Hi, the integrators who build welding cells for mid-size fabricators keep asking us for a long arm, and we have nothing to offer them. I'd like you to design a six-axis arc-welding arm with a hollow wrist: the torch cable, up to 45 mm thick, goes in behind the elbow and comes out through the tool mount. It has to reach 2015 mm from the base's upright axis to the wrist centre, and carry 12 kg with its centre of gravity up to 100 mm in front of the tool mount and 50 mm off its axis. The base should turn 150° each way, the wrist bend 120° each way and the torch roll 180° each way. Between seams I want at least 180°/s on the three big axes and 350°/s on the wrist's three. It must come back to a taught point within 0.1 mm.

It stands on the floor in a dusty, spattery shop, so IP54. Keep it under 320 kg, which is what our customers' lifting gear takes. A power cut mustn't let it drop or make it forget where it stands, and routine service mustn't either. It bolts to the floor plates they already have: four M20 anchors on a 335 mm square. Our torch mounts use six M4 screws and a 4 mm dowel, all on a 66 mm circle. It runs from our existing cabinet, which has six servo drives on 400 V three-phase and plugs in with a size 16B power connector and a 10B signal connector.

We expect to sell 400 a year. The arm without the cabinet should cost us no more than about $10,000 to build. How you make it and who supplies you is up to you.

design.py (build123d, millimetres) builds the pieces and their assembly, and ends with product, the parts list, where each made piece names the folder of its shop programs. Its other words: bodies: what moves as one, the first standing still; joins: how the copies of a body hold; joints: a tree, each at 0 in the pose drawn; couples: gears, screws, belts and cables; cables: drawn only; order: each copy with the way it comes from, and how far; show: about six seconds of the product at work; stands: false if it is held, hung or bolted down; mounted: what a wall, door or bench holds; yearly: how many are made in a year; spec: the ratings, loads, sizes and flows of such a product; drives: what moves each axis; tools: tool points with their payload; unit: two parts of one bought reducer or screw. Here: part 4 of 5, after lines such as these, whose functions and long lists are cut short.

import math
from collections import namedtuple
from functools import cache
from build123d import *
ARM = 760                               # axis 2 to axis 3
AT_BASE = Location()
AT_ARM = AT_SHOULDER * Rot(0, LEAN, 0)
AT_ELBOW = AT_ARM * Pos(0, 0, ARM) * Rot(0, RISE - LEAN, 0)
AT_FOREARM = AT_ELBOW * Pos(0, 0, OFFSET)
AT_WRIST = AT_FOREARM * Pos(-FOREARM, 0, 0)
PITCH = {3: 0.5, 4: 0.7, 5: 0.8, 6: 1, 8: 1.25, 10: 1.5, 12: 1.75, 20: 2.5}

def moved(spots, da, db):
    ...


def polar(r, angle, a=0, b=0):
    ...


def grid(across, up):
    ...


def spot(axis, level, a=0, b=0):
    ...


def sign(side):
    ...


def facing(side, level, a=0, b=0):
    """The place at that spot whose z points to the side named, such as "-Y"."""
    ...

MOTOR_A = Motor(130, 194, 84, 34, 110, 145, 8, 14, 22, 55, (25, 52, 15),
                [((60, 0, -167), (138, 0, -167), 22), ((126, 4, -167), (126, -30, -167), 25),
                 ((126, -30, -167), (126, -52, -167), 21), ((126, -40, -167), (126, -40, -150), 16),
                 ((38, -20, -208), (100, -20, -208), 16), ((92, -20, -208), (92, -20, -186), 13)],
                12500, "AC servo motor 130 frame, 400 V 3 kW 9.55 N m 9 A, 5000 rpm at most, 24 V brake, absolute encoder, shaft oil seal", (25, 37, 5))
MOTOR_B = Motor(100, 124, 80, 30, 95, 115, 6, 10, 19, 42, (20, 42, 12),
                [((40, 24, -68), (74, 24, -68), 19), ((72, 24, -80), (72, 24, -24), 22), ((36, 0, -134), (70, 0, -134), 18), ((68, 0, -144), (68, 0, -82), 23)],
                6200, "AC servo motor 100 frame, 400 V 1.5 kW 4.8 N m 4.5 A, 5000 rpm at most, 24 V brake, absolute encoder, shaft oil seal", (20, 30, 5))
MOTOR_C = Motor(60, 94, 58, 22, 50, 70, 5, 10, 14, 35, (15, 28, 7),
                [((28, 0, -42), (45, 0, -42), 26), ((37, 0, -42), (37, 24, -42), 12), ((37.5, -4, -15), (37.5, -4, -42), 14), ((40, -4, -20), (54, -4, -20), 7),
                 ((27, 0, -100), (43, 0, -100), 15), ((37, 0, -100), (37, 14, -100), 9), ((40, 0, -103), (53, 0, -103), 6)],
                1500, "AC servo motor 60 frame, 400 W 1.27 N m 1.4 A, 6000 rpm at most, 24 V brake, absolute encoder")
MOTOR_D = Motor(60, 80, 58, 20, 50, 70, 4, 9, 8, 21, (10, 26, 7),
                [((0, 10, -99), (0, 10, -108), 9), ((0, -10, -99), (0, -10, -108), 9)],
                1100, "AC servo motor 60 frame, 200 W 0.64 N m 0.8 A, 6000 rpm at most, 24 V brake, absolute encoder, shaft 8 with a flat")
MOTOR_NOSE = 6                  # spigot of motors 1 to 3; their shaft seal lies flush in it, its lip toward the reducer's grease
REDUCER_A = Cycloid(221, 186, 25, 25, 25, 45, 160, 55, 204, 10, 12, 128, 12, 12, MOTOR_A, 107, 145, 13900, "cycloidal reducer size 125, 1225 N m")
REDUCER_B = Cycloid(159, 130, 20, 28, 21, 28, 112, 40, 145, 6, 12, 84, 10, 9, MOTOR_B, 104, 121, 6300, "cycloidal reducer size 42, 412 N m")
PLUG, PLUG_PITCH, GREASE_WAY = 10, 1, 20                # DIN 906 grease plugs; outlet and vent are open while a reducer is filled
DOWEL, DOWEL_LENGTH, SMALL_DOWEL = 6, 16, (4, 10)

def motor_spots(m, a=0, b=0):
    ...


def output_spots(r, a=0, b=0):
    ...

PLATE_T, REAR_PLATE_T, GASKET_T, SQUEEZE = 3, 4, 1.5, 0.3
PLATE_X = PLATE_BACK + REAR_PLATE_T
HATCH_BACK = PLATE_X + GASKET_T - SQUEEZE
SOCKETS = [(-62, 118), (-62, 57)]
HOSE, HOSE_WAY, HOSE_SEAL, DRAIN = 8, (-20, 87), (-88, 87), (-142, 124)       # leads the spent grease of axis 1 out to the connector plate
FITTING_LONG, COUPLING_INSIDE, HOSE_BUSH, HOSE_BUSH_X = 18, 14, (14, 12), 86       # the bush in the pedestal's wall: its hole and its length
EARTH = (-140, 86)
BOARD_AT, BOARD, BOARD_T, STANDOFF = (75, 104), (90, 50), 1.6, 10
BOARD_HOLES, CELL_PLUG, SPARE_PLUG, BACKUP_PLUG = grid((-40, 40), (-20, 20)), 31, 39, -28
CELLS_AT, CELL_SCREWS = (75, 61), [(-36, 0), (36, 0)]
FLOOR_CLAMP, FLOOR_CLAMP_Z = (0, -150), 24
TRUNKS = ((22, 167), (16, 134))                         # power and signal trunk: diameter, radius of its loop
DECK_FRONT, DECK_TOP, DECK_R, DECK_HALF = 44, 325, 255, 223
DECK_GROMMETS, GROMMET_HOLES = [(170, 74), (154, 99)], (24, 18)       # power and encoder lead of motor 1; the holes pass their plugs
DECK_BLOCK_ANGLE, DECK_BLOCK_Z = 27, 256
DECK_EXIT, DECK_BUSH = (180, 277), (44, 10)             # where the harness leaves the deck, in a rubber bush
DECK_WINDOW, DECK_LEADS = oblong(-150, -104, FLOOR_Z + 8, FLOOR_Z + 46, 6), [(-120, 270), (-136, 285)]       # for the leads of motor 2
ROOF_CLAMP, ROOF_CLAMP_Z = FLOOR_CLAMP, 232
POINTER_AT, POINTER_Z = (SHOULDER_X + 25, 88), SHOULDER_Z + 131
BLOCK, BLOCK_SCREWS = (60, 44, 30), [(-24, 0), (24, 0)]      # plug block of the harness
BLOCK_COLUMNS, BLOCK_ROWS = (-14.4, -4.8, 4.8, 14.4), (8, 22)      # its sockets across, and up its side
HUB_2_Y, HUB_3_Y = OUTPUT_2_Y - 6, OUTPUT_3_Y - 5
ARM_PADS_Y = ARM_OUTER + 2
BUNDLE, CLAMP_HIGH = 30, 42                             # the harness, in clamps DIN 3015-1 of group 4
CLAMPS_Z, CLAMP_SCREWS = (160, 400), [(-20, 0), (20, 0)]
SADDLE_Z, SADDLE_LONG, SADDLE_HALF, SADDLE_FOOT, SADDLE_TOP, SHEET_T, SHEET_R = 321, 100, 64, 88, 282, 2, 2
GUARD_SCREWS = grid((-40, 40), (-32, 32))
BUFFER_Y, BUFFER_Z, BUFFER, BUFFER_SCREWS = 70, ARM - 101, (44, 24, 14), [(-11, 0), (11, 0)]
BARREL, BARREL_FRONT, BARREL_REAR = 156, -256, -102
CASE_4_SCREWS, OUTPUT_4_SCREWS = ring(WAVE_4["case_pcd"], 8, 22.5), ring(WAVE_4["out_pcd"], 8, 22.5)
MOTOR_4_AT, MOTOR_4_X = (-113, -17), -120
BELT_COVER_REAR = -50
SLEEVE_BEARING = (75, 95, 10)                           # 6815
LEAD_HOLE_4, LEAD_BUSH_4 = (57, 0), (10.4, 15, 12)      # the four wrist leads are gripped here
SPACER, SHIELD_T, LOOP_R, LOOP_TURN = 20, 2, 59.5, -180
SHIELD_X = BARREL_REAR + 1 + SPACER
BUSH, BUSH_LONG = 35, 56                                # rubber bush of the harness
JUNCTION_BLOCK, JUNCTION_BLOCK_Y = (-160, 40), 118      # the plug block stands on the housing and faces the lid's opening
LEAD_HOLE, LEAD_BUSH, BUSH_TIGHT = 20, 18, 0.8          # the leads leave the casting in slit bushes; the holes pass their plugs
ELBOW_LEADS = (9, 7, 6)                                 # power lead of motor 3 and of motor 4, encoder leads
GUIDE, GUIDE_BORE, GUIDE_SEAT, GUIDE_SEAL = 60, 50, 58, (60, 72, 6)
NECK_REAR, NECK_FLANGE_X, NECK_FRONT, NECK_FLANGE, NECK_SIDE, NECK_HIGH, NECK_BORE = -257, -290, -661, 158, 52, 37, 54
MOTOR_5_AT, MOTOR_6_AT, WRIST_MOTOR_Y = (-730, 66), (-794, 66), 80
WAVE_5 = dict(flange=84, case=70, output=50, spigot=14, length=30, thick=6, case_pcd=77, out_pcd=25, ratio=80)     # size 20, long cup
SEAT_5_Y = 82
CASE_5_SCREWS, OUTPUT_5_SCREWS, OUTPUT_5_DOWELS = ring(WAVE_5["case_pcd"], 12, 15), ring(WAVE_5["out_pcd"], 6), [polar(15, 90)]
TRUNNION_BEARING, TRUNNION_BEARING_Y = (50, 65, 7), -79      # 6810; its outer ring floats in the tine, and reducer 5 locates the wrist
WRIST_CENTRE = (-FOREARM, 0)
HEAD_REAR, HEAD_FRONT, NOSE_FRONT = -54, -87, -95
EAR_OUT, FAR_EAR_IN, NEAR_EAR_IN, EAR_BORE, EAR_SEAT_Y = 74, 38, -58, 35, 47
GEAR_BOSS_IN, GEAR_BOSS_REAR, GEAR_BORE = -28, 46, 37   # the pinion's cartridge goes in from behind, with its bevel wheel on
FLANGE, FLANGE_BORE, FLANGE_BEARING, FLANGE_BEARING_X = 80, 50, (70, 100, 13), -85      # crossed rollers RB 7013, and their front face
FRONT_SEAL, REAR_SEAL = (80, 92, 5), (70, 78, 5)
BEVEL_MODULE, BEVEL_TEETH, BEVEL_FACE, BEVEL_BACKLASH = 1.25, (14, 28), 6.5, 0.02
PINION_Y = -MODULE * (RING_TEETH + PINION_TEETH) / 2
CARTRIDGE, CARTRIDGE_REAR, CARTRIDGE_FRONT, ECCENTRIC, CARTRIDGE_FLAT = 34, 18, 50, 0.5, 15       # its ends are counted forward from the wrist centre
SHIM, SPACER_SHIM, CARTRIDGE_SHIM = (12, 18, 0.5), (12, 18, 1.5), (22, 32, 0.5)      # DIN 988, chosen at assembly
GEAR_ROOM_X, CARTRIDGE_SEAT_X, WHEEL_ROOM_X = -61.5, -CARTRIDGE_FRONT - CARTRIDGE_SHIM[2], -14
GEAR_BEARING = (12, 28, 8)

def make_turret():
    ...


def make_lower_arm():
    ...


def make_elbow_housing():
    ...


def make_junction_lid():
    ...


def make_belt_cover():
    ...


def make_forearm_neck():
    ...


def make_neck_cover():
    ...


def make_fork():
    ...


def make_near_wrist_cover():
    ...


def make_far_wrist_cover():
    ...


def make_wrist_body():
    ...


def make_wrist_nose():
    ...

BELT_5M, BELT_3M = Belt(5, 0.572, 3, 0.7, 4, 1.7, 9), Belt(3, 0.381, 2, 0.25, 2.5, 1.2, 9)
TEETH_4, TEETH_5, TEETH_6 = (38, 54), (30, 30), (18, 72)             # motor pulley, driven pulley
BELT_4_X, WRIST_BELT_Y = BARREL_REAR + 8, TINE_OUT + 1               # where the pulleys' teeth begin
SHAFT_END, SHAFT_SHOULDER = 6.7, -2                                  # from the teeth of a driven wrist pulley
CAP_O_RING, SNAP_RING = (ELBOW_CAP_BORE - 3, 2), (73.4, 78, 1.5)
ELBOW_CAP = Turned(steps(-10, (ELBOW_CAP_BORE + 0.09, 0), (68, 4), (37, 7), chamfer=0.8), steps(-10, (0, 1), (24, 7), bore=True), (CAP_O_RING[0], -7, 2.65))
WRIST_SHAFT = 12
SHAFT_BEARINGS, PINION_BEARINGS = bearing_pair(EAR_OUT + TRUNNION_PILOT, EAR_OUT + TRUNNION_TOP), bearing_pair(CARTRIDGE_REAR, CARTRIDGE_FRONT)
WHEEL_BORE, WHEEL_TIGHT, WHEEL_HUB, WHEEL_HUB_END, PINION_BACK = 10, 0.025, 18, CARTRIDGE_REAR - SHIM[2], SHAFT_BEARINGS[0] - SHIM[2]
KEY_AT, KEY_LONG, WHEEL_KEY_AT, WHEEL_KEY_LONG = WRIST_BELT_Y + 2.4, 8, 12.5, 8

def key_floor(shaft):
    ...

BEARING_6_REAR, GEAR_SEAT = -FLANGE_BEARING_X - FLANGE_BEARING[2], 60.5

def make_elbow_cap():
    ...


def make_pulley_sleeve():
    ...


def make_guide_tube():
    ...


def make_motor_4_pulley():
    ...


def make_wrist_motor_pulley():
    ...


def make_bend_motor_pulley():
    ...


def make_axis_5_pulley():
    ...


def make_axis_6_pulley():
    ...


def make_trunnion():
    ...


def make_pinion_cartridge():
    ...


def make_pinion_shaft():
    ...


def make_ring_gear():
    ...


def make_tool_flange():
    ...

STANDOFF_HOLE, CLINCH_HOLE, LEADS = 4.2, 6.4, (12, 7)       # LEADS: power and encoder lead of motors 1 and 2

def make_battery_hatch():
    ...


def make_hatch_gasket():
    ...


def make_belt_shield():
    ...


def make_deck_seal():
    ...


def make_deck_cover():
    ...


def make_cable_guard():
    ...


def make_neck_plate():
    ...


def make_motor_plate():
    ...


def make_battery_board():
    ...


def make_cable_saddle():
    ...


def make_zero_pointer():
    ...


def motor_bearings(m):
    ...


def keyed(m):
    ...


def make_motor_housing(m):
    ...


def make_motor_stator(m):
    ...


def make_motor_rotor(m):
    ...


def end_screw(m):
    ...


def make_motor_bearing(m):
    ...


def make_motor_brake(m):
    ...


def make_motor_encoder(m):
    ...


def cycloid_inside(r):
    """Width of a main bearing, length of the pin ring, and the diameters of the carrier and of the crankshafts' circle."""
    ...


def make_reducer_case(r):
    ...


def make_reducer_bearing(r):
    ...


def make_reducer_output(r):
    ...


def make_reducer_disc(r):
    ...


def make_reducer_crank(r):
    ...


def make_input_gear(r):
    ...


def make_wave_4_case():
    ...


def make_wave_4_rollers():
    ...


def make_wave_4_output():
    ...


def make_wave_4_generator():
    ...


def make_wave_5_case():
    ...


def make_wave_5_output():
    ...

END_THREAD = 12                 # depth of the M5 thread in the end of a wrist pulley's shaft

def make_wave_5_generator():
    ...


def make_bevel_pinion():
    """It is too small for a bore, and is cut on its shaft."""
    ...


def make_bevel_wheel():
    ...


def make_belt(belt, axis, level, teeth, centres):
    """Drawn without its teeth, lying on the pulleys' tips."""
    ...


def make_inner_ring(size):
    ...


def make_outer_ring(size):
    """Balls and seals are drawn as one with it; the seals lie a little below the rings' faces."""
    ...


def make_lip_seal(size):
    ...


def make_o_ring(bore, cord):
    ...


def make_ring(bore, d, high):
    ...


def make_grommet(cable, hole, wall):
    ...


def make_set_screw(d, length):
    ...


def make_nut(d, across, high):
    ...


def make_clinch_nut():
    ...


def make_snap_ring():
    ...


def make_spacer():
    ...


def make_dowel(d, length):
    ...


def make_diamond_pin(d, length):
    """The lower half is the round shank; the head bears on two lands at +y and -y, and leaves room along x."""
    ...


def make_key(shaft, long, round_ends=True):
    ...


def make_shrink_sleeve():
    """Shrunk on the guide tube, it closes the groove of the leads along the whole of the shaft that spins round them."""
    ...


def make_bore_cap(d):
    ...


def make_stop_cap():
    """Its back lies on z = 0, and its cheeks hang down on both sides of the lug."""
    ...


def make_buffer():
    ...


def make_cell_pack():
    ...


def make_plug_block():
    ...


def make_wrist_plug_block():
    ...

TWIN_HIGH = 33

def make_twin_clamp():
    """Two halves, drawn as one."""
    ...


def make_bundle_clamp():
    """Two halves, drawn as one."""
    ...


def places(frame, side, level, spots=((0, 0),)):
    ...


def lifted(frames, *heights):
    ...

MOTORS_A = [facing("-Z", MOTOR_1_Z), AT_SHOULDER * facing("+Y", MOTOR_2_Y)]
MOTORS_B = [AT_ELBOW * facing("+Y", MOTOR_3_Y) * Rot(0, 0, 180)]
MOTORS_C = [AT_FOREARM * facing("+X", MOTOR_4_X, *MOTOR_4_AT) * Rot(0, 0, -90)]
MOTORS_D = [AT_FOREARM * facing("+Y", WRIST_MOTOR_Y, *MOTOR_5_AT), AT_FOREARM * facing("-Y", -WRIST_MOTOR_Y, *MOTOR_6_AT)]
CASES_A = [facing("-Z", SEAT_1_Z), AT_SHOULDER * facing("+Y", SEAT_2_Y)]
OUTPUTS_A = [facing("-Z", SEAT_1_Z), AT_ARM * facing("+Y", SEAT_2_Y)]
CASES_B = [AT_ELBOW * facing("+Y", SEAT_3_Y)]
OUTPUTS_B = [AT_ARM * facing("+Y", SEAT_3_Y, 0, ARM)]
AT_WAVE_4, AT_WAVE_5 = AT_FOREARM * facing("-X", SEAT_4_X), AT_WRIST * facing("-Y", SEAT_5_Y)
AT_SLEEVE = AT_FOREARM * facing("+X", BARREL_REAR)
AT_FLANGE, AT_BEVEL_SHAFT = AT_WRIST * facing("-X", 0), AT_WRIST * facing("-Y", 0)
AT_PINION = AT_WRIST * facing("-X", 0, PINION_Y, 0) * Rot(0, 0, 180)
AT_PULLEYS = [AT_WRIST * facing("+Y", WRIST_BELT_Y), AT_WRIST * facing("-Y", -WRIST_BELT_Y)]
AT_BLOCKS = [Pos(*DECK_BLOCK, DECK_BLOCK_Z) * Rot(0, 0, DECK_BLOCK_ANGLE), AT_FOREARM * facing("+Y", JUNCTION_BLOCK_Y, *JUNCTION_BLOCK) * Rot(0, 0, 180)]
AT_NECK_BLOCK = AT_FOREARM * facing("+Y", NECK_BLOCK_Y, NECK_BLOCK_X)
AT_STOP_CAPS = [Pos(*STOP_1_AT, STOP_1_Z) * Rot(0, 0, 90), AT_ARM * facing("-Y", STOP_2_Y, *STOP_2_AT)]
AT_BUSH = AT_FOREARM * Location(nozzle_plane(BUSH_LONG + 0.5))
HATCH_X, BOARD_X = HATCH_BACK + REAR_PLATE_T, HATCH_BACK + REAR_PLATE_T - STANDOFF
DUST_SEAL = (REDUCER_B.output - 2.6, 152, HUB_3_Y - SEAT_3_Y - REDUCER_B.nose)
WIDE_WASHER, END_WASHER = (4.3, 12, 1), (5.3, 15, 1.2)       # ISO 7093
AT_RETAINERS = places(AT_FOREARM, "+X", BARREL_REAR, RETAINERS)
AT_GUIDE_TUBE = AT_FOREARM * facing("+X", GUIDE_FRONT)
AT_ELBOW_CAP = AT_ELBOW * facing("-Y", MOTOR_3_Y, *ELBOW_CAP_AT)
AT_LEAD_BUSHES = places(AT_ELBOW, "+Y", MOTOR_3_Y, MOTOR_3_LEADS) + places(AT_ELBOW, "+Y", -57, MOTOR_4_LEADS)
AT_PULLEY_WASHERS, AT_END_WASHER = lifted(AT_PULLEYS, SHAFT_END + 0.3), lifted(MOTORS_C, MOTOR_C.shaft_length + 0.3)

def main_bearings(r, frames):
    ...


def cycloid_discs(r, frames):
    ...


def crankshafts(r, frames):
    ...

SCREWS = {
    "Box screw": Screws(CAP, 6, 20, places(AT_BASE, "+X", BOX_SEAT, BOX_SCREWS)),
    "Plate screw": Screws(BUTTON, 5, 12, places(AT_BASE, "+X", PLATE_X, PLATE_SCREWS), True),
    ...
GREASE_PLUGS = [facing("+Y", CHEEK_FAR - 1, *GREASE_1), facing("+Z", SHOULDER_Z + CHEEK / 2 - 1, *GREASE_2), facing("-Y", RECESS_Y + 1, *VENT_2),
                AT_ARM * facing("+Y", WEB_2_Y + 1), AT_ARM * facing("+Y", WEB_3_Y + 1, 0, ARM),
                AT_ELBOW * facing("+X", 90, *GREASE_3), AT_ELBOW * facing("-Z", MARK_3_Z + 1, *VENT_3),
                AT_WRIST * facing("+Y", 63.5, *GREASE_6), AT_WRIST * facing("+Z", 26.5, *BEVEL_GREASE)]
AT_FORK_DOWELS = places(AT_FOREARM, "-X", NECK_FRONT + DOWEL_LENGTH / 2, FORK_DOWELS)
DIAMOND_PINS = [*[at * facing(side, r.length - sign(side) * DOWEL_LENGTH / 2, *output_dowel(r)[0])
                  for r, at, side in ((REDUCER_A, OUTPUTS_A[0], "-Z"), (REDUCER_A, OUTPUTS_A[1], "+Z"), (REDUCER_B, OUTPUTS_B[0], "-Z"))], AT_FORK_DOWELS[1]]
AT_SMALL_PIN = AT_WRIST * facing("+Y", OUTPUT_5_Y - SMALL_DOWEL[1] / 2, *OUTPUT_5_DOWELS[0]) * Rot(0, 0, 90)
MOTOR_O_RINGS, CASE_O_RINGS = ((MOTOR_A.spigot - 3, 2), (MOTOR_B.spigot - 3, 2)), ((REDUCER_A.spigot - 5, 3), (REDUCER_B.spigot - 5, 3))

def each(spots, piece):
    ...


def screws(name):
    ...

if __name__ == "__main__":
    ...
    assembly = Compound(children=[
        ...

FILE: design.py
        facing("+X", HOSE_BUSH_X, *HOSE_WAY) * make_ring(HOSE, HOSE_BUSH[0] + BUSH_TIGHT, HOSE_BUSH[1]),  # Hose bush-1
        *each(AT_STOP_CAPS, make_stop_cap()),  # Stop cap
        facing("+X", PLATE_X, *EARTH) * make_nut(6, 10, 5.2),  # Earth nut-1
        facing("+X", PLATE_X - SQUEEZE / 2) * make_hatch_gasket(),  # Hatch gasket-1
        facing("+X", HATCH_BACK) * make_battery_hatch(),  # Battery hatch-1
        *each(places(AT_BASE, "-X", HATCH_X, moved(BOARD_HOLES, *BOARD_AT)), make_ring(3, STANDOFF_HOLE, STANDOFF)),  # Standoff
        facing("-X", BOARD_X, *BOARD_AT) * make_battery_board(),  # Battery board-1
        facing("-X", HATCH_BACK, *CELLS_AT) * make_cell_pack(),  # Cell pack-1
        *each([Pos(*FLOOR_CLAMP, FLOOR_CLAMP_Z), Pos(*ROOF_CLAMP, ROOF_CLAMP_Z - TWIN_HIGH)], make_twin_clamp()),  # Twin clamp
        AT_BASE * make_turret(),  # Turret-1
        Pos(0, 0, DECK_TOP - PLATE_T) * make_deck_cover(),  # Deck cover-1
        Pos(*DECK_GROMMETS[0], DECK_TOP) * make_grommet(LEADS[0], GROMMET_HOLES[0], PLATE_T),  # Large grommet-1
        Pos(*DECK_GROMMETS[1], DECK_TOP) * make_grommet(LEADS[1], GROMMET_HOLES[1], PLATE_T),  # Small grommet-1
        facing("+X", DECK_FRONT + 2) * make_deck_seal(),  # Deck seal-1
        facing("+X", DECK_FRONT, *DECK_EXIT) * make_ring(BUNDLE, *DECK_BUSH),  # Deck bush-1
        *each(AT_BLOCKS, make_plug_block()),  # Plug block
        Pos(*POINTER_AT, POINTER_Z) * Rot(0, 0, 90) * make_zero_pointer(),  # Zero pointer-1
        *each(GREASE_PLUGS, make_set_screw(PLUG, 8)),  # Grease plug
        *each(DIAMOND_PINS, make_diamond_pin(DOWEL, DOWEL_LENGTH)),  # Diamond pin
        AT_FORK_DOWELS[0] * make_dowel(DOWEL, DOWEL_LENGTH),  # Dowel-1
        AT_ARM * make_lower_arm(),  # Lower arm-1
        AT_ARM * facing("-Y", BUFFER_Y, 0, BUFFER_Z) * make_buffer(),  # Buffer-1
        AT_ARM * facing("+Y", HUB_3_Y - DUST_SEAL[2], 0, ARM) * make_ring(*DUST_SEAL),  # Dust seal-1
        *each(places(AT_ARM, "+Y", ARM_PADS_Y, grid([0], CLAMPS_Z)), make_bundle_clamp()),  # Bundle clamp
        AT_ARM * facing("+Y", ARM_PADS_Y, 0, SADDLE_Z) * make_cable_saddle(),  # Cable saddle-1
        *each(places(AT_ARM, "-Y", SADDLE_TOP - SHEET_T, moved(GUARD_SCREWS, 0, SADDLE_Z)), make_clinch_nut()),  # Clinch nut
        AT_ARM * facing("-Y", SADDLE_TOP + PLATE_T, 0, SADDLE_Z) * make_cable_guard(),  # Cable guard-1
        AT_ELBOW * make_elbow_housing(),  # Elbow housing-1
        AT_ELBOW_CAP * make_elbow_cap(),  # Elbow cap-1
        AT_ELBOW_CAP * Pos(0, 0, ELBOW_CAP.groove[1] + ELBOW_CAP.groove[2] / 2) * make_o_ring(*CAP_O_RING),  # Cap O-ring-1
        AT_LEAD_BUSHES[0] * make_ring(ELBOW_LEADS[0], LEAD_HOLE + BUSH_TIGHT, LEAD_BUSH),  # Elbow lead bush-1
        AT_LEAD_BUSHES[2] * make_ring(ELBOW_LEADS[1], LEAD_HOLE + BUSH_TIGHT, LEAD_BUSH),  # Forearm lead bush-1
        *each(AT_LEAD_BUSHES[1::2], make_ring(ELBOW_LEADS[2], LEAD_HOLE + BUSH_TIGHT, LEAD_BUSH)),  # Encoder lead bush
        AT_FOREARM * facing("-X", BARREL_REAR, *LEAD_HOLE_4) * make_ring(LEAD_BUSH_4[0], LEAD_BUSH_4[1] + BUSH_TIGHT, LEAD_BUSH_4[2]),  # Wrist lead bush-1
        AT_FOREARM * make_junction_lid(),  # Junction lid-1
        AT_BUSH * make_ring(BUNDLE, BUSH + BUSH_TIGHT, BUSH_LONG),  # Harness bush-1
        AT_FOREARM * make_belt_cover(),  # Belt cover-1
        AT_FOREARM * facing("+X", BELT_COVER_REAR - GUIDE_SEAL[2]) * make_lip_seal(GUIDE_SEAL),  # Guide tube seal-1
        AT_SLEEVE * make_pulley_sleeve(),  # Pulley sleeve-1
        AT_SLEEVE * Pos(0, 0, -SLEEVE_BEARING[2]) * make_inner_ring(SLEEVE_BEARING),  # Sleeve bearing inner ring-1
        AT_SLEEVE * Pos(0, 0, -SLEEVE_BEARING[2]) * make_outer_ring(SLEEVE_BEARING),  # Sleeve bearing outer ring-1
        AT_SLEEVE * Pos(0, 0, -SLEEVE_BEARING[2] - SNAP_RING[2]) * make_snap_ring(),  # Snap ring-1
        *each(AT_RETAINERS, make_ring(*WIDE_WASHER)),  # Wide washer
        *each(lifted(AT_RETAINERS, WIDE_WASHER[2]), make_spacer()),  # Spacer
        AT_FOREARM * facing("+X", SHIELD_X) * make_belt_shield(),  # Belt shield-1
        MOTORS_C[0] * make_motor_4_pulley(),  # Forearm motor pulley-1
        *each(AT_END_WASHER + AT_PULLEY_WASHERS, make_ring(*END_WASHER)),  # End washer
        AT_FOREARM * make_belt(BELT_5M, "X", BELT_4_X, TEETH_4, (MOTOR_4_AT, (0, 0))),  # Forearm belt-1
        AT_GUIDE_TUBE * make_guide_tube(),  # Guide tube-1
        AT_GUIDE_TUBE * make_shrink_sleeve(),  # Shrink sleeve-1
        AT_FOREARM * make_forearm_neck(),  # Forearm neck-1
        AT_FOREARM * make_neck_cover(),  # Neck cover-1
        AT_FOREARM * facing("+Y", NECK_SIDE) * make_neck_plate(),  # Neck plate-1
        AT_NECK_BLOCK * make_wrist_plug_block(),  # Wrist plug block-1
        AT_FOREARM * make_fork(),  # Fork-1
        AT_FOREARM * make_far_wrist_cover(),  # Far wrist cover-1
        AT_FOREARM * make_near_wrist_cover(),  # Near wrist cover-1
        *each(MOTORS_D, make_motor_plate()),  # Motor plate
        MOTORS_D[0] * make_bend_motor_pulley(),  # Bend motor pulley-1
        MOTORS_D[1] * make_wrist_motor_pulley(),  # Wrist motor pulley-1
        AT_PULLEYS[0] * make_axis_5_pulley(),  # Bend pulley-1
        AT_PULLEYS[1] * make_axis_6_pulley(),  # Flange pulley-1
        AT_FOREARM * make_belt(BELT_3M, "Y", WRIST_BELT_Y, TEETH_5, (MOTOR_5_AT, WRIST_CENTRE)),  # Bend belt-1
        AT_FOREARM * make_belt(BELT_3M, "Y", -WRIST_BELT_Y, TEETH_6, (MOTOR_6_AT, WRIST_CENTRE)),  # Flange belt-1
        AT_WRIST * make_wrist_body(),  # Wrist body-1
        AT_SMALL_PIN * make_diamond_pin(*SMALL_DOWEL),  # Small diamond pin-1
        *each([AT_WRIST * facing("+Y", FAR_EAR_IN), AT_WRIST * facing("-Y", GEAR_BOSS_IN)], make_bore_cap(EAR_BORE)),  # Sealing cap
        AT_WRIST * facing("-X", GEAR_BOSS_REAR, PINION_Y) * make_bore_cap(GEAR_BORE),  # Gear bore cap-1
        AT_WRIST * facing("-Y", -EAR_OUT) * make_trunnion(),  # Trunnion-1
        AT_WRIST * facing("-Y", TRUNNION_BEARING_Y) * make_inner_ring(TRUNNION_BEARING),  # Trunnion bearing inner ring-1
        AT_WRIST * facing("-Y", TRUNNION_BEARING_Y) * make_outer_ring(TRUNNION_BEARING),  # Trunnion bearing outer ring-1
        AT_WRIST * facing("-Y", PINION_Y) * make_bevel_pinion(),  # Bevel pinion-1
        AT_BEVEL_SHAFT * facing("+X", key_floor(WRIST_SHAFT), 0, KEY_AT) * make_key(WRIST_SHAFT, KEY_LONG, False),  # Pulley key-1
        *each(lifted([AT_BEVEL_SHAFT], *SHAFT_BEARINGS), make_inner_ring(GEAR_BEARING)),  # Shaft bearing inner ring
        *each(lifted([AT_BEVEL_SHAFT], *SHAFT_BEARINGS), make_outer_ring(GEAR_BEARING)),  # Shaft bearing outer ring
        *each([AT_BEVEL_SHAFT * Pos(0, 0, PINION_BACK), AT_PINION * Pos(0, 0, WHEEL_HUB_END)], make_ring(*SHIM)),  # Shim
        AT_BEVEL_SHAFT * Pos(0, 0, SHAFT_BEARINGS[0] + GEAR_BEARING[2]) * make_ring(*SPACER_SHIM),  # Preload shim-1
        AT_PINION * make_bevel_wheel(),  # Bevel wheel-1
        AT_PINION * make_pinion_shaft(),  # Pinion shaft-1
        AT_PINION * facing("-X", -key_floor(WHEEL_BORE), 0, WHEEL_KEY_AT) * make_key(WHEEL_BORE, WHEEL_KEY_LONG),  # Wheel key-1
        AT_PINION * Pos(0, ECCENTRIC) * make_pinion_cartridge(),  # Pinion cartridge-1
        AT_PINION * Pos(0, 0, CARTRIDGE_FRONT) * make_ring(*CARTRIDGE_SHIM),  # Cartridge shim-1
        *each(lifted([AT_PINION], *PINION_BEARINGS), make_inner_ring(GEAR_BEARING)),  # Pinion bearing inner ring
        *each(lifted([AT_PINION], *PINION_BEARINGS), make_outer_ring(GEAR_BEARING)),  # Pinion bearing outer ring
        AT_FLANGE * make_ring_gear(),  # Ring gear-1
        AT_FLANGE * make_tool_flange(),  # Tool flange-1
        AT_FLANGE * Pos(0, 0, BEARING_6_REAR) * make_inner_ring(FLANGE_BEARING),  # Flange bearing inner ring-1
        AT_FLANGE * Pos(0, 0, BEARING_6_REAR) * make_outer_ring(FLANGE_BEARING),  # Flange bearing outer ring-1
        AT_WRIST * facing("+X", GEAR_ROOM_X + 0.5) * make_lip_seal(REAR_SEAL),  # Rear flange seal-1

        AT_WRIST * facing("-X", NOSE_FRONT + FRONT_SEAL[2]) * make_lip_seal(FRONT_SEAL),  # Front flange seal-1
        AT_WRIST * make_wrist_nose(),  # Wrist nose-1
        *each(MOTORS_A, make_motor_housing(MOTOR_A)),  # Large motor housing
        *each(MOTORS_A, make_motor_stator(MOTOR_A)),  # Large motor stator
        *each(MOTORS_A, make_motor_rotor(MOTOR_A)),  # Large motor rotor
        *each(MOTORS_A, make_motor_brake(MOTOR_A)),  # Large motor brake
        *each(MOTORS_A, make_motor_encoder(MOTOR_A)),  # Large motor encoder
        *each(lifted(MOTORS_A, *motor_bearings(MOTOR_A)), make_motor_bearing(MOTOR_A)),  # Large motor bearing
        *each(MOTORS_A, facing("-Z", MOTOR_NOSE) * make_lip_seal(MOTOR_A.seal)),  # Large motor seal
        *each(MOTORS_B, make_motor_housing(MOTOR_B)),  # Elbow motor housing
        *each(MOTORS_B, make_motor_stator(MOTOR_B)),  # Elbow motor stator
        *each(MOTORS_B, make_motor_rotor(MOTOR_B)),  # Elbow motor rotor
        *each(MOTORS_B, make_motor_brake(MOTOR_B)),  # Elbow motor brake
        *each(MOTORS_B, make_motor_encoder(MOTOR_B)),  # Elbow motor encoder
        *each(lifted(MOTORS_B, *motor_bearings(MOTOR_B)), make_motor_bearing(MOTOR_B)),  # Elbow motor bearing
        *each(MOTORS_B, facing("-Z", MOTOR_NOSE) * make_lip_seal(MOTOR_B.seal)),  # Elbow motor seal
        *each(MOTORS_C, make_motor_housing(MOTOR_C)),  # Forearm motor housing
        *each(MOTORS_C, make_motor_stator(MOTOR_C)),  # Forearm motor stator
        *each(MOTORS_C, make_motor_rotor(MOTOR_C)),  # Forearm motor rotor
        *each(MOTORS_C, make_motor_brake(MOTOR_C)),  # Forearm motor brake
        *each(MOTORS_C, make_motor_encoder(MOTOR_C)),  # Forearm motor encoder
        *each(lifted(MOTORS_C, *motor_bearings(MOTOR_C)), make_motor_bearing(MOTOR_C)),  # Forearm motor bearing
        *each(MOTORS_D, make_motor_housing(MOTOR_D)),  # Wrist motor housing
        *each(MOTORS_D, make_motor_stator(MOTOR_D)),  # Wrist motor stator
        *each(MOTORS_D, make_motor_rotor(MOTOR_D)),  # Wrist motor rotor
        *each(MOTORS_D, make_motor_brake(MOTOR_D)),  # Wrist motor brake
        *each(MOTORS_D, make_motor_encoder(MOTOR_D)),  # Wrist motor encoder
        *each(lifted(MOTORS_D, *motor_bearings(MOTOR_D)), make_motor_bearing(MOTOR_D)),  # Wrist motor bearing
        *each(lifted(MOTORS_A, 3), make_o_ring(*MOTOR_O_RINGS[0])),  # Large motor O-ring
        *each(CASES_A, make_reducer_case(REDUCER_A)),  # Large reducer case
        *each(main_bearings(REDUCER_A, CASES_A), make_reducer_bearing(REDUCER_A)),  # Large reducer bearing
        *each(OUTPUTS_A, make_reducer_output(REDUCER_A)),  # Large reducer output
        *each(cycloid_discs(REDUCER_A, OUTPUTS_A), make_reducer_disc(REDUCER_A)),  # Large reducer disc
        *each(crankshafts(REDUCER_A, OUTPUTS_A), make_reducer_crank(REDUCER_A)),  # Large reducer crankshaft
        *each(MOTORS_A, make_input_gear(REDUCER_A)),  # Large input gear
        *each(lifted(CASES_A, -6), make_o_ring(*CASE_O_RINGS[0])),  # Large reducer O-ring
        *each(lifted(MOTORS_B, 3), make_o_ring(*MOTOR_O_RINGS[1])),  # Elbow motor O-ring
        *each(CASES_B, make_reducer_case(REDUCER_B)),  # Elbow reducer case
        *each(main_bearings(REDUCER_B, CASES_B), make_reducer_bearing(REDUCER_B)),  # Elbow reducer bearing
        *each(OUTPUTS_B, make_reducer_output(REDUCER_B)),  # Elbow reducer output
        *each(cycloid_discs(REDUCER_B, OUTPUTS_B), make_reducer_disc(REDUCER_B)),  # Elbow reducer disc
        *each(crankshafts(REDUCER_B, OUTPUTS_B), make_reducer_crank(REDUCER_B)),  # Elbow reducer crankshaft
        *each(MOTORS_B, make_input_gear(REDUCER_B)),  # Elbow input gear
        *each(lifted(CASES_B, -6), make_o_ring(*CASE_O_RINGS[1])),  # Elbow reducer O-ring
        AT_WAVE_4 * make_wave_4_case(),  # Forearm reducer case-1
        AT_WAVE_4 * make_wave_4_rollers(),  # Forearm reducer rollers-1
        AT_WAVE_4 * make_wave_4_output(),  # Forearm reducer flexspline-1
        AT_WAVE_4 * make_wave_4_generator(),  # Forearm reducer wave generator-1
        AT_WAVE_5 * make_wave_5_case(),  # Wrist reducer case-1
        AT_WAVE_5 * make_wave_5_output(),  # Wrist reducer flexspline-1
        AT_WAVE_5 * make_wave_5_generator(),  # Wrist reducer wave generator-1
        *screws("Box screw"),  # Box screw
        *screws("Plate screw"),  # Plate screw
        *screws("Socket screw"),  # Socket screw
        *screws("Earth screw"),  # Earth screw
        *screws("Hatch screw"),  # Hatch screw
        *screws("Board screw"),  # Board screw
        *screws("Cell pack screw"),  # Cell pack screw
        *screws("Twin clamp screw"),  # Twin clamp screw
        *screws("Large output screw"),  # Large output screw
        *screws("Large case screw"),  # Large case screw
        *screws("Large motor screw"),  # Large motor screw
        *screws("Large input gear screw"),  # Large input gear screw
        *screws("Stop screw"),  # Stop screw
        *screws("Deck cover screw"),  # Deck cover screw
        *screws("Plug block screw"),  # Plug block screw
        *screws("Pointer screw"),  # Pointer screw
        *screws("Elbow output screw"),  # Elbow output screw
        *screws("Buffer screw"),  # Buffer screw
        *screws("Stop cap screw"),  # Stop cap screw
        *screws("Bundle clamp screw"),  # Bundle clamp screw
        *screws("Saddle screw"),  # Saddle screw
        *screws("Guard screw"),  # Guard screw
        *screws("Elbow case screw"),  # Elbow case screw
        *screws("Elbow motor screw"),  # Elbow motor screw
        *screws("Elbow input gear screw"),  # Elbow input gear screw
        *screws("Lid screw"),  # Lid screw
        *screws("Belt cover screw"),  # Belt cover screw
        *screws("Forearm case screw"),  # Forearm case screw
        *screws("Forearm output screw"),  # Forearm output screw
        *screws("Forearm motor screw"),  # Forearm motor screw
        *screws("Forearm pulley screw"),  # Forearm pulley screw
        *screws("Shield screw"),  # Shield screw
        *screws("Neck cover screw"),  # Neck cover screw
        *screws("Neck plate screw"),  # Neck plate screw
        *screws("Wrist plug block screw"),  # Wrist plug block screw
        *screws("Fork screw"),  # Fork screw
        *screws("Wrist cover screw"),  # Wrist cover screw
        *screws("Motor plate screw"),  # Motor plate screw
        *screws("Wrist motor screw"),  # Wrist motor screw
        *screws("Pulley set screw"),  # Pulley set screw
        *screws("Wrist pulley screw"),  # Wrist pulley screw
        *screws("Wrist case screw"),  # Wrist case screw
        *screws("Wrist output screw"),  # Wrist output screw
        *screws("Trunnion screw"),  # Trunnion screw
        *screws("Cartridge set screw"),  # Cartridge set screw
        *screws("Nose screw"),  # Nose screw
        *screws("Ring gear screw"),  # Ring gear screw
    ])


# ---------------------------------------------------------------- the product
def point(frame, *at):
    return [round(v, 2) for v in (frame * Pos(*at)).position]


def way(frame, *along):
    return [round(v, 5) for v in ((frame * Pos(*along)).position - frame.position).normalized()]


def copies(name, *numbers):
    """Copies of a piece by their numbers: all of a set of screws, or the first of anything else."""
    return [f"{name}-{k}" for k in numbers or range(1, len(SCREWS[name].places) + 1 if name in SCREWS else 2)]


def all_of(*names):
    return [c for name in names for c in copies(name)]


def share(name, k, count):
    """The k-th set of so many copies."""
    return copies(name, *range((k - 1) * count + 1, k * count + 1))


def motor(size, k=1):
    parts = [f"{size} motor {part}" for part in ("housing", "stator", "brake", "encoder", "seal")]
    return [f"{part}-{k}" for part in parts if part in BOUGHT] + share(f"{size} motor bearing", k, 2)


def reducer_case(size, k=1):
    return [f"{size} reducer case-{k}"] + share(f"{size} reducer bearing", k, 2)


def reducer_output(size, k=1):
    return [f"{size} reducer output-{k}"] + share(f"{size} reducer disc", k, 2) + share(f"{size} reducer crankshaft", k, 3)


def rings(name, k=1):
    return [f"{name} inner ring-{k}", f"{name} outer ring-{k}"]


YELLOW, BLACK, EARTH_GREEN = "#f2b21c paint", "#202124 paint", "#7fae2a plastic"
IRON, CAST_ALUMINIUM, ALUMINIUM, ACETAL = "ductile iron", "aluminium A356", "aluminium 6061-T6", "acetal (POM)"
SHEET, STRONG_SHEET, GEAR_STEEL, STEEL = "steel DC01", "structural steel S355", "case-hardening steel 16MnCr5", "steel C45"
MADE = {
    **{name: (IRON, YELLOW) for name in ("Base", "Turret", "Lower arm")},
    **{name: (CAST_ALUMINIUM, YELLOW) for name in ("Connector box", "Elbow housing", "Junction lid", "Belt cover", "Forearm neck", "Neck cover", "Fork",
                                                   "Far wrist cover", "Near wrist cover", "Wrist body", "Wrist nose")},
    **{name: (STRONG_SHEET, YELLOW) for name in ("Connector plate", "Deck cover", "Neck plate")},
    **{name: (STRONG_SHEET, BLACK) for name in ("Cable guard", "Zero pointer")},
    "Cable saddle": (STRONG_SHEET, "#55575a paint"),
    "Motor plate": (SHEET, "zinc steel"),
    **{name: (ALUMINIUM, "aluminium")
       for name in ("Pulley sleeve", "Guide tube", "Forearm motor pulley", "Wrist motor pulley", "Bend pulley", "Flange pulley", "Bend motor pulley")},
    **{name: (STEEL, "steel") for name in ("Trunnion", "Pinion cartridge")},
    **{name: (GEAR_STEEL, "steel") for name in ("Pinion shaft", "Ring gear")},
    "Tool flange": (STEEL, "blackened steel"),
    "Elbow cap": (ACETAL, "#26272a plastic"),
    "Battery board": ("FR4", "green"),
    **{name: ("rubber EPDM", "black rubber") for name in ("Plate gasket", "Cable seal", "Deck seal", "Hatch gasket")},
    "Battery hatch": (STRONG_SHEET, YELLOW),
    "Belt shield": (ACETAL, "white plastic"),
}


def bought(name, finish="steel", material="steel", grams=None, threads=()):
    return {"bought": name, "finish": finish, "material": material,
            **({"grams": round(grams, 1)} if grams else {}), **({"threads": list(threads)} if threads else {})}


def tapped(d, spots, start, end):
    return [{"male": False, "d": d, "pitch": PITCH[d], "from": [*s, start], "to": [*s, end]} for s in spots]


def rubber(name, grams):
    return bought(name, "black rubber", "rubber NBR", grams)


def motor_pieces(size, m):
    shares = {"housing": 0.3, "stator": 0.33, "rotor": 0.2, "bearing": 0.015, "brake": 0.11, "encoder": 0.03, **({"seal": 0.0005} if m.seal else {})}
    looks = {"housing": (BLACK, "aluminium"), "stator": ("copper", "steel"), "encoder": ("green plastic", "FR4"), "seal": ("black rubber", "rubber NBR")}
    threads = {"housing": tapped(m.screw, motor_spots(m), 0, -m.flange) * (m.frame <= 60),
               "rotor": tapped(end_screw(m), [(0, 0)], m.shaft_length, m.shaft_length - 18) * keyed(m)}
    return {f"{size} motor {part}": bought(m.name, *looks.get(part, ("steel", "steel")), m.grams * part_of, threads.get(part, ()))
            for part, part_of in shares.items()}


def cycloid_pieces(size, r):
    shares = {"reducer case": 0.3, "reducer bearing": 0.04, "reducer output": 0.37, "reducer disc": 0.075, "reducer crankshaft": 0.025, "input gear": 0.025}
    threads = {"reducer output": tapped(r.out_screw, output_spots(r), r.length, cycloid_inside(r)[1] + 3)}
    return {f"{size} {part}": bought(f"{r.name}, {r.ratio}:1", YELLOW if part == "reducer case" else "steel", "steel",
                                     r.grams * part_of, threads.get(part, ())) for part, part_of in shares.items()}


def bearing_pieces(name, sold_as, grams=0):
    return {f"{name} {part} ring": bought(sold_as, grams=grams * part_of) if grams
            else {"bought": sold_as} for part, part_of in (("inner", 0.4), ("outer", 0.6))}


def belt_piece(belt, teeth, centres, grams):
    large, small, apart = max(teeth) * belt.pitch, min(teeth) * belt.pitch, math.dist(*centres)
    length = belt.pitch * round((2 * apart + (large + small) / 2 + ((large - small) / math.tau) ** 2 / apart) / belt.pitch)
    return bought(f"toothed belt HTD {length}-{belt.pitch}M-{belt.wide}", "black rubber", "rubber CR", grams)


def bevel_piece(k, form, grams, threads=()):
    return bought(f"case-hardened straight bevel {form}, module {BEVEL_MODULE}, {BEVEL_TEETH[k]} teeth, of a lapped pair", grams=grams, threads=threads)


def shim_piece(size, grams):
    return bought("shim ring DIN 988 {} x {} x {}".format(*size), grams=grams)


def plug_thread(long):
    return [{"male": True, "d": PLUG, "pitch": PLUG_PITCH, "from": [0, 0, 0], "to": [0, 0, -long]}]


def bush_piece(bore, hole, long, grams=2):
    """A slit, which is not drawn, lets it go over a lead that has its plugs on."""
    return rubber(f"slit cable bush {bore} x {hole} x {long}", grams)


def diamond_piece(d, length, grams):
    return bought(f"hardened diamond locating pin {d} x {length}, shank m6, head f7", grams=grams)


def seal_piece(size, grams):
    return rubber("radial shaft seal {} x {} x {}".format(*size), grams)


HOLLOW_WAVE = "hollow strain wave reducer with crossed-roller bearing, 66 bore, 50:1"
WRIST_WAVE = "high-torque strain wave reducer size 20 with crossed-roller bearing, 80:1, 44 N m rated, 96 N m peak"
BOUGHT = {
    **motor_pieces("Large", MOTOR_A), **motor_pieces("Elbow", MOTOR_B), **motor_pieces("Forearm", MOTOR_C), **motor_pieces("Wrist", MOTOR_D),
    **cycloid_pieces("Large", REDUCER_A), **cycloid_pieces("Elbow", REDUCER_B),
    "Forearm reducer case": bought(HOLLOW_WAVE, grams=1300, threads=tapped(5, CASE_4_SCREWS, 0, 12)),
    "Forearm reducer rollers": bought(HOLLOW_WAVE, grams=75),
    "Forearm reducer flexspline": bought(HOLLOW_WAVE, grams=700),
    "Forearm reducer wave generator": bought(HOLLOW_WAVE, grams=950),
    "Wrist reducer case": bought(WRIST_WAVE, grams=560),
    "Wrist reducer flexspline": bought(WRIST_WAVE, grams=230, threads=tapped(5, OUTPUT_5_SCREWS, WAVE_5["length"], WAVE_5["length"] - 10)),
    "Wrist reducer wave generator": bought(WRIST_WAVE, grams=150,
                                           threads=tapped(5, [(0, 0)], SEAT_5_Y - WRIST_BELT_Y - SHAFT_END, SEAT_5_Y - WRIST_BELT_Y - SHAFT_END + END_THREAD)),
    **bearing_pieces("Sleeve bearing", "sealed thin-section ball bearing 6815", 150),
    **bearing_pieces("Trunnion bearing", "sealed thin-section ball bearing 6810", 50),
    **bearing_pieces("Flange bearing", "crossed-roller bearing RB 7013", 350),
    **bearing_pieces("Shaft bearing", "sealed angular-contact ball bearing 7001-B", 22),
    **bearing_pieces("Pinion bearing", "sealed angular-contact ball bearing 7001-B", 22),
    "Bevel pinion": bevel_piece(0, "pinion shaft", 28, tapped(5, [(0, 0)], WRIST_BELT_Y + SHAFT_END + PINION_Y, WRIST_BELT_Y + SHAFT_END + PINION_Y - END_THREAD)),
    "Bevel wheel": bevel_piece(1, f"wheel with a ground bore of {WHEEL_BORE}", 32),
    "Shim": shim_piece(SHIM, 0.6), "Preload shim": shim_piece(SPACER_SHIM, 1.7), "Cartridge shim": shim_piece(CARTRIDGE_SHIM, 1.7),
    "Forearm belt": belt_piece(BELT_5M, TEETH_4, (MOTOR_4_AT, (0, 0)), 17),
    "Bend belt": belt_piece(BELT_3M, TEETH_5, (MOTOR_5_AT, WRIST_CENTRE), 15),
    "Flange belt": belt_piece(BELT_3M, TEETH_6, (MOTOR_6_AT, WRIST_CENTRE), 14),
    **{f"{size} {part} O-ring": {"bought": "ORING {}x{}".format(*sizes[k])} for k, size in enumerate(("Large", "Elbow"))
       for part, sizes in (("motor", MOTOR_O_RINGS), ("reducer", CASE_O_RINGS))},
    "Guide tube seal": seal_piece(GUIDE_SEAL, 12), "Rear flange seal": seal_piece(REAR_SEAL, 8), "Front flange seal": seal_piece(FRONT_SEAL, 14),
    "Dust seal": rubber("face seal 112 x 152 x 7", 70),
    "Cap O-ring": {"bought": "ORING {}x{}".format(*CAP_O_RING)},
    "Harness bush": bush_piece(BUNDLE, BUSH, BUSH_LONG, 20),
    "Deck bush": bush_piece(BUNDLE, DECK_BUSH[0] - 2, DECK_BUSH[1], 10), "Wrist lead bush": bush_piece(*LEAD_BUSH_4),
    "Hose bush": bush_piece(HOSE, *HOSE_BUSH),
    **{f"{name} lead bush": bush_piece(d, LEAD_HOLE, LEAD_BUSH, 6) for name, d in zip(("Elbow", "Forearm", "Encoder"), ELBOW_LEADS)},
    "Shrink sleeve": bought("heat-shrink tube 76, 2:1", "black plastic", "LDPE", 16),
    "Sealing cap": bought(f"bore sealing cap {EAR_BORE}", YELLOW, "rubber NBR", 5),
    "Gear bore cap": bought(f"bore sealing cap {GEAR_BORE}", YELLOW, "rubber NBR", 5),
    "Stop cap": bought("polyurethane edge buffer for a lug of 20, 95 Shore A", "black plastic", "TPU", 6),
    "Buffer": bought("polyurethane buffer {} x {} x {} on a steel plate".format(*BUFFER), "black plastic", "steel", 40),
    "Large grommet": rubber(f"slit grommet for {LEADS[0]} mm cable", 4), "Small grommet": rubber(f"slit grommet for {LEADS[1]} mm cable", 2),
    "Socket": bought("industrial panel socket size 16B with locking levers and 40-pole male insert, 500 V 16 A", "grey paint", "aluminium", 300),
    "Signal socket": bought("industrial panel socket size 10B with locking levers and 42-pole female insert, 250 V 10 A", "grey paint", "aluminium", 240),
    "Plug block": bought("keyed plug block for six servo motors and encoders, 500 V 30 A", "grey plastic", "PA6", 180),
    "Wrist plug block": bought("keyed plug block for two servo motors and encoders, with a backup socket behind a diode, 500 V 3 A", "grey plastic", "PA6", 25),
    "Hose fitting": bought(f"push-in fitting M10x1 for a hose of {HOSE}", "zinc steel", grams=14, threads=plug_thread(8)),
    "Drain coupling": bought("grease drain coupling M10x1 with hose tail and screw cap", "zinc steel", grams=18, threads=plug_thread(6)),
    "Cell pack": bought("holder with two lithium cells ER14505, 3.6 V, with lead and plug", "black plastic", "PP", 55),
    "Twin clamp": bought("twin cable clamp for 22 and 16", "black plastic", "PA6", 50),
    "Bundle clamp": bought("cable clamp DIN 3015-1 for 30", "black plastic", "PA6", 80),
    "Grease plug": bought("screw plug DIN 906 M10x1", YELLOW, grams=4, threads=plug_thread(8)),
    "Wide washer": bought("washer ISO 7093 M4", "zinc steel", grams=1), "End washer": bought("washer ISO 7093 M5", "zinc steel", grams=2),
    "Pulley key": bought(f"parallel key DIN 6885 B 4 x 4 x {KEY_LONG}", grams=1),
    "Wheel key": bought(f"parallel key DIN 6885 A 3 x 3 x {WHEEL_KEY_LONG}", grams=0.5),
    "Snap ring": {**bought(f"snap ring for a shaft of {SLEEVE_BEARING[0]}", material="spring steel", grams=6), "flexible": True},
    "Spacer": bought(f"hexagon spacer M4 x {SPACER}, male and female", "zinc steel", grams=6,
                     threads=[*tapped(4, [(0, 0)], SPACER, SPACER - 9), {**tapped(4, [(0, 0)], 0, -8)[0], "male": True}]),
    "Diamond pin": diamond_piece(DOWEL, DOWEL_LENGTH, 2.8), "Small diamond pin": diamond_piece(*SMALL_DOWEL, 0.8),
    "Dowel": {"bought": f"ISO2338 {DOWEL}x{DOWEL_LENGTH}"}, "Earth nut": {"bought": "ISO4032 M6"},
    "Standoff": {"bought": f"STANDOFF M3x{STANDOFF}"}, "Clinch nut": {"bought": "CLINCH M5"},
    **{name: bought(f"{s.standard} M{s.d}x{s.length}", YELLOW if s.painted else "blackened steel") for name, s in SCREWS.items()},
}


def hinge(name, on, moves, frame, at, axis, limits=None, drawn=0):
    return {"name": name, "type": "hinge", "on": on, "moves": moves, "at": point(frame, *at),
            "axis": way(frame, *axis), **({"range": [v - drawn for v in limits]} if limits else {})}


def put(what, frame=AT_BASE, side="+Z", travel=60):
    return {"put": what, "from": way(frame, *spot(side, sign(side))), "travel": travel}


def group(name, first, *more):
    return {"group": name, "steps": [{"put": first}, *more]}


def main_drive(size, k, motor_frame, case_frame):
    """The groups of a main axis: the reducer with its O-ring, and the motor with its input gear."""
    return [group(f"{size} reducer {k}", reducer_case(size, k) + reducer_output(size, k), put([f"{size} reducer O-ring-{k}"], case_frame, "-Z", 30)),
            group(f"{size} motor {k}", motor(size, k) + [f"{size} motor rotor-{k}"], put([f"{size} motor O-ring-{k}"], motor_frame, "+Z", 70),
                  put([f"{size} input gear-{k}"], motor_frame), put([f"{size} input gear screw-{k}"], motor_frame, "+Z", 70))]


WRIST_MOTOR_PULLEYS = ["Bend motor pulley-1", "Wrist motor pulley-1"]


def wrist_drive(k):
    at = MOTORS_D[k - 1]
    return [group(f"wrist motor {k}", motor("Wrist", k) + [f"Wrist motor rotor-{k}"], put([f"Motor plate-{k}"], at), put(share("Wrist motor screw", k, 4), at),
                  put([WRIST_MOTOR_PULLEYS[k - 1]], at), put([f"Pulley set screw-{k}"], at, "+X", 12)),
            put([f"@wrist motor {k}"], at, "+Z", 130), put(share("Motor plate screw", k, 4), at)]


# Leads and harness are drawn in before their bushes, sleeve, clamps and covers go on; the steps list only pieces.
ORDER = [
    {"put": ["Base-1"]}, put(["Diamond pin-1"]), put(["Twin clamp-1"], travel=220), put(["Twin clamp screw-1"], travel=220),
    put(["Hose fitting-1"], side="-Z", travel=150), put(["Hose bush-1"], side="+X", travel=130), put(["Stop cap-1"]), put(["Stop cap screw-1"]),
    put(["Connector box-1"], side="+X"), put(all_of("Box screw"), side="+X", travel=110), put(["Cable seal-1"], side="+X", travel=100),
    # axis 1
    *main_drive("Large", 1, MOTORS_A[0], CASES_A[0]),
    group("turret", ["Turret-1"], put(["@Large reducer 1"], side="-Z"), put(share("Large case screw", 1, 12), side="-Z"),
          put(["Twin clamp-2"], side="-Z"), put(["Twin clamp screw-2"], side="-Z"), put(all_of("Stop screw"), side="-Z")),
    put(["@turret"], travel=120), put(share("Large output screw", 1, 12), side="-Z", travel=180),
    put(["@Large motor 1"], travel=280), put(share("Large motor screw", 1, 4), travel=260), put(["Grease plug-1"], side="+Y"),
    # axis 2
    *main_drive("Large", 2, MOTORS_A[1], CASES_A[1]),
    put(["@Large reducer 2"], side="+Y", travel=110), put(share("Large case screw", 2, 12), side="+Y", travel=90), put(["Diamond pin-2"], side="+Y"),
    put(["@Large motor 2"], side="-Y", travel=130), put(share("Large motor screw", 2, 4), side="-Y", travel=260),
    put(["Grease plug-2"]), put(["Grease plug-3"], side="-Y"),
    put(["Zero pointer-1"]), put(all_of("Pointer screw")),
    group("lower arm", ["Lower arm-1"], put(["Stop cap-2"], side="-Y"), put(["Stop cap screw-2"], side="-Y"), put(copies("Grease plug", 4, 5), side="+Y")),
    put(["@lower arm"], side="+Y"), put(share("Large output screw", 2, 12), side="+Y", travel=120),
    put(["Buffer-1"], side="-Y"), put(all_of("Buffer screw"), side="-Y"), put(["Diamond pin-3"], side="-Y"),
    # axis 3
    *main_drive("Elbow", 1, MOTORS_B[0], CASES_B[0]),
    group("elbow", ["Elbow housing-1"], put(["@Elbow reducer 1"], side="+Y"), put(all_of("Elbow case screw"), side="+Y"),
          put(["Dust seal-1"], side="+Y"), put(["Grease plug-6"], AT_ELBOW, "+X"), put(["Grease plug-7"], AT_ELBOW, "-Z")),
    put(["@elbow"], side="-Y"), put(all_of("Elbow output screw"), side="+Y", travel=130),
    put(["Elbow lead bush-1", "Forearm lead bush-1", *copies("Encoder lead bush", 1, 2)], side="-Y", travel=30),
    put(["@Elbow motor 1"], side="-Y", travel=130), put(all_of("Elbow motor screw"), side="-Y", travel=180),
    group("cap", ["Elbow cap-1"], put(["Cap O-ring-1"], side="+Y")), put(["@cap"], side="-Y"),
    # axis 4
    group("neck", ["Forearm neck-1"], put(["Guide tube-1"], AT_FOREARM, "+X"), put(["Shrink sleeve-1"], AT_FOREARM, "+X", 240),
          put(all_of("Forearm reducer case", "Forearm reducer rollers", "Forearm reducer flexspline", "Forearm reducer wave generator"), AT_FOREARM, "+X", 240),
          put(all_of("Forearm output screw"), AT_FOREARM, "+X", 90)),
    put(["@neck"], AT_FOREARM, "-X", 230), put(all_of("Forearm case screw"), AT_FOREARM, "+X", 130),
    group("sleeve", ["Pulley sleeve-1"], put(rings("Sleeve bearing"), AT_FOREARM, "-X", 120),
          put(["Snap ring-1"], AT_FOREARM, "-X", 120)), put(["@sleeve"], AT_FOREARM, "+X", 170),
    put(copies("Wide washer", 1, 2, 3), AT_FOREARM, "+X"), put(copies("Spacer", 1, 2, 3), AT_FOREARM, "+X"), put(["Wrist lead bush-1"], AT_FOREARM, "+X"),
    {"put": motor("Forearm") + ["Forearm motor rotor-1"], "path": [[40 * v for v in way(AT_FOREARM, -1, 0, 0)], [0, -80, 0]]},
    put(all_of("Forearm motor screw"), AT_FOREARM, "+X"), put(["Forearm belt-1"], AT_FOREARM, "+X"),
    put(["Forearm motor pulley-1"], AT_FOREARM, "+X"), put(["End washer-1"], AT_FOREARM, "+X"),
    put(all_of("Forearm pulley screw"), AT_FOREARM, "+X"), put(["Belt shield-1"], AT_FOREARM, "+X"), put(all_of("Shield screw"), AT_FOREARM, "+X"),
    put(["Belt cover-1"], AT_FOREARM, "+X", 70), put(all_of("Belt cover screw"), AT_FOREARM, "+X", 70), put(["Guide tube seal-1"], AT_FOREARM, "+X"),
    # axis 5
    put(["Dowel-1", "Diamond pin-4"], AT_FOREARM, "-X"), put(["Fork-1"], AT_FOREARM, "-X"), put(all_of("Fork screw"), AT_FOREARM, "+X", 28),
    # the front bearing is pressed on by its inner ring and in by its outer ring; the rear one by both rings, with the pinion's end on the anvil
    group("pinion shaft", ["Pinion shaft-1"], put(rings("Pinion bearing", 2), AT_PINION, "-Z")),
    group("pinion", ["Pinion cartridge-1"], put(["@pinion shaft"], AT_PINION, "+Z", 70), put(rings("Pinion bearing", 1), AT_PINION, "-Z"),
          put(["Shim-2"], AT_PINION, "-Z"), put(["Wheel key-1"], AT_PINION, "-X", 10),
          put(["Bevel wheel-1"], AT_PINION, "-Z"), put(["Cartridge shim-1"], AT_PINION)),
    group("wrist body", ["Wrist body-1"], put(["Small diamond pin-1"], side="+Y"), put(["Grease plug-8"], side="+Y")),
    put(["@wrist body"], AT_FOREARM, "-X", 120),
    put(all_of("Wrist reducer case", "Wrist reducer flexspline", "Wrist reducer wave generator"), side="+Y"), put(all_of("Wrist case screw"), side="+Y"),
    put(all_of("Wrist output screw"), side="-Y", travel=170), put(["Sealing cap-1"], side="-Y", travel=12), put(["Sealing cap-2"], side="+Y", travel=12),
    # axis 6
    put(["@pinion"], AT_WRIST, "+X", 125), put(all_of("Cartridge set screw"), AT_WRIST), put(["Gear bore cap-1"], AT_WRIST, "+X"),
    put(["Grease plug-9"], AT_WRIST),
    put(["Rear flange seal-1"], AT_FLANGE),
    group("flange", ["Tool flange-1"], put(rings("Flange bearing"), AT_FLANGE, "-Z"),
          put(["Ring gear-1"], AT_FLANGE, "-Z"), put(all_of("Ring gear screw"), AT_FLANGE, "-Z")),
    put(["@flange"], AT_FLANGE), put(["Wrist nose-1"], AT_FLANGE), put(all_of("Nose screw"), AT_FLANGE), put(["Front flange seal-1"], AT_FLANGE),
    group("trunnion", ["Trunnion-1"], put(rings("Trunnion bearing"), side="+Y"),
          put(rings("Shaft bearing", 1), side="+Y"), put(["Preload shim-1"], side="-Y"), put(rings("Shaft bearing", 2), side="-Y"),
          put(["Shim-1"], side="+Y"), put(["Bevel pinion-1"], side="+Y"), put(["Pulley key-1"], AT_WRIST, "+X")),
    put(["@trunnion"], side="-Y"), put(all_of("Trunnion screw"), side="-Y"),
    # motor 6 is plugged in outside, on the slack of its leads, and goes in before motor 5 covers them
    *wrist_drive(2), *wrist_drive(1),
    *[step for k, (name, side) in enumerate((("Bend", "+Y"), ("Flange", "-Y")), 1) for step in (
        put([f"{name} belt-1"], side=side), put([f"{name} pulley-1"], side=side),
        put(copies("End washer", 1 + k), side=side), put(copies("Wrist pulley screw", k), side=side))],
    # covers and harness parts
    put(["Far wrist cover-1"], side="+Y"), put(share("Wrist cover screw", 1, 9), side="+Y"),
    put(["Near wrist cover-1"], side="-Y"), put(share("Wrist cover screw", 2, 9), side="-Y"),
    put(["Wrist plug block-1"], side="+Y"), put(all_of("Wrist plug block screw"), side="+Y"),
    put(["Neck plate-1"], side="+Y"), put(all_of("Neck plate screw"), side="+Y"), put(["Neck cover-1"], side="-Y"), put(all_of("Neck cover screw"), side="-Y"),
    # the lid hangs on the bundle while the plugs go in, and its bush comes last
    put(["Plug block-2"], side="+Y", travel=70), put(share("Plug block screw", 2, 2), side="+Y", travel=70),
    put(["Junction lid-1"], side="+Y"), put(all_of("Lid screw"), side="+Y", travel=70), put(["Harness bush-1"], AT_BUSH, travel=58),
    put(copies("Bundle clamp", 1, 2), side="+Y"), put(all_of("Bundle clamp screw"), side="+Y", travel=70),
    group("saddle", ["Cable saddle-1"], put(share("Clinch nut", 1, 4), side="-Y")),
    put(["@saddle"], side="+Y"), put(all_of("Saddle screw"), side="+Y", travel=100),
    put(["Cable guard-1"], side="+Y"), put(all_of("Guard screw"), side="+Y"),
    put(["Deck seal-1", "Deck bush-1"], side="-X", travel=12),
    {"put": ["Plug block-1"], "path": [[0, 0, 2], [8, -14, 0], [0, 0, 90]]}, put(share("Plug block screw", 1, 2), travel=90),
    group("deck cover", ["Deck cover-1"], put(["Large grommet-1", "Small grommet-1"], travel=10)),
    put(["@deck cover"], travel=20), put(all_of("Deck cover screw")),
    group("connector plate", ["Connector plate-1"], put(all_of("Earth screw"), side="-X"), put(["Earth nut-1"], side="+X"), put(["Drain coupling-1"], side="+X"),
          put(all_of("Socket", "Signal socket"), side="+X"), put(all_of("Socket screw"), side="+X")),
    put(["Plate gasket-1"], side="+X"), put(["@connector plate"], side="+X"), put(all_of("Plate screw"), side="+X"),
    group("hatch", ["Battery hatch-1"], put(share("Standoff", 1, 4), side="+X"), put(["Battery board-1"], side="-X"), put(all_of("Board screw"), side="-X"),
          put(["Cell pack-1"], side="-X"), put(all_of("Cell pack screw"), side="-X")),
    put(["Hatch gasket-1"], side="+X"), put(["@hatch"], side="+X"), put(all_of("Hatch screw"), side="+X"),
]


def run(body, frame, *spots):
    return [(body, (frame * Pos(*s)).position) for s in spots]


def cable(d, line, finish="black rubber", widest=12):
    """A cable along a line of corners, each rounded as far as its legs allow, to so many diameters."""
    legs = [b - a for (_, a), (_, b) in zip(line, line[1:])]
    ways = [leg.normalized() for leg in legs]
    slopes = [0, *[math.tan(math.radians(a.get_angle(b)) / 2) for a, b in zip(ways, ways[1:])], 0]
    through = [(*line[0], ways[0])]
    for k, (body, corner) in enumerate(line[1:-1], 1):
        radius = min(widest * d, *[legs[i].length / (slopes[i] + slopes[i + 1] + 1e-9) for i in (k - 1, k)])
        start = corner - ways[k - 1] * radius * slopes[k]
        middle = (ways[k - 1] + ways[k]).normalized()
        crest = [(body, start + (ways[k - 1] + middle) * radius * math.tan(math.atan(slopes[k]) / 2), middle)] * (slopes[k] > 0.5)
        through += [(body, start, ways[k - 1]), *crest, (body, corner + ways[k] * radius * slopes[k], ways[k])]
    through.append((*line[-1], ways[-1]))
    kept = [p for p, q in zip(through, through[1:]) if (p[1] - q[1]).length > d / 2] + through[-1:]
    return {"d": d, "finish": finish, "through": [[body, [round(v, 1) for v in at], [round(v, 3) for v in along]] for body, at, along in kept]}


def trunk(k):
    """From its socket round the drum's floor, up in a rolling loop, back under the turret and into the deck."""
    (d, radius), (y, z), low, high = TRUNKS[k], SOCKETS[k], FLOOR_CLAMP_Z + TWIN_HIGH / 2, ROOF_CLAMP_Z - TWIN_HIGH / 2
    wide, across = radius / math.cos(math.radians(15)), (14, -7)[k]
    entry = [(PLATE_X - 18, y, z), ((160, 122)[k], y, z), (*polar(wide, -45), z - (30, 8)[k])]
    bow = [polar(wide, -75), (8, -radius), (-8, -radius), *[polar(wide, t) for t in (-105, -135, -165)]]
    floor = [(*at, low) for at in bow]
    loop = [(*polar(wide - 1, t), low + (high - low) * f) for t, f in ((-192, 0), (-212, 0.3), (-212, 0.7), (-192, 1))]
    roof = [(*at, high) for at in (*bow[::-1], polar(wide, -45))] + [(*polar(radius + (12, 14)[k], -16), high + 32)]
    return cable(d, run("base", AT_BASE, *entry, *floor, *loop[:2]) + run("turret", AT_BASE, *loop[2:], *roof)
                 + run("turret", AT_BLOCKS[0], (across, -60, 15), (across, -BLOCK[1] / 2, 15)))


def motor_1_lead(k):
    (x, y, z), at = (((126, 40, 460), (92, 20, 496))[k], DECK_GROMMETS[k])
    return cable(LEADS[k], run("turret", AT_BASE, (*at, DECK_BLOCK_Z + BLOCK[2]), (*at, DECK_TOP + 4), (*at, DECK_TOP + 32), (x, y, 428), (x, y, z)))

def motor_2_lead(k):
    deck = [((132, -14, 284), (112, -62, 282)), ((132, -14, 298), (114, -64, 296))][k] + tuple((x, *DECK_LEADS[k])
            for x in (88, DECK_FRONT + 12, DECK_FRONT - 6, 0))
    line = ([(-92, -105, 272), (-122, -84, 350), (-108, -104, 450), (-74, -140, 550), (-74, -198, 550)],
            [(-100, -114, 276), (-134, -90, 350), (-120, -110, 450), (-108, -170, 530), (-108, -234, 530)])[k]
    plug = [(-23, y, (8, 22)[k]) for y in (-BLOCK[1] / 2, -54)]
    return cable(LEADS[k], run("turret", AT_BLOCKS[0], *plug) + run("turret", AT_BASE, *deck, *line))


def junction_socket(column, row):
    """A socket in the side of the junction's plug block."""
    return JUNCTION_BLOCK[0] + BLOCK_COLUMNS[column], JUNCTION_BLOCK_Y + BLOCK_ROWS[row], JUNCTION_BLOCK[1] - BLOCK[1] / 2
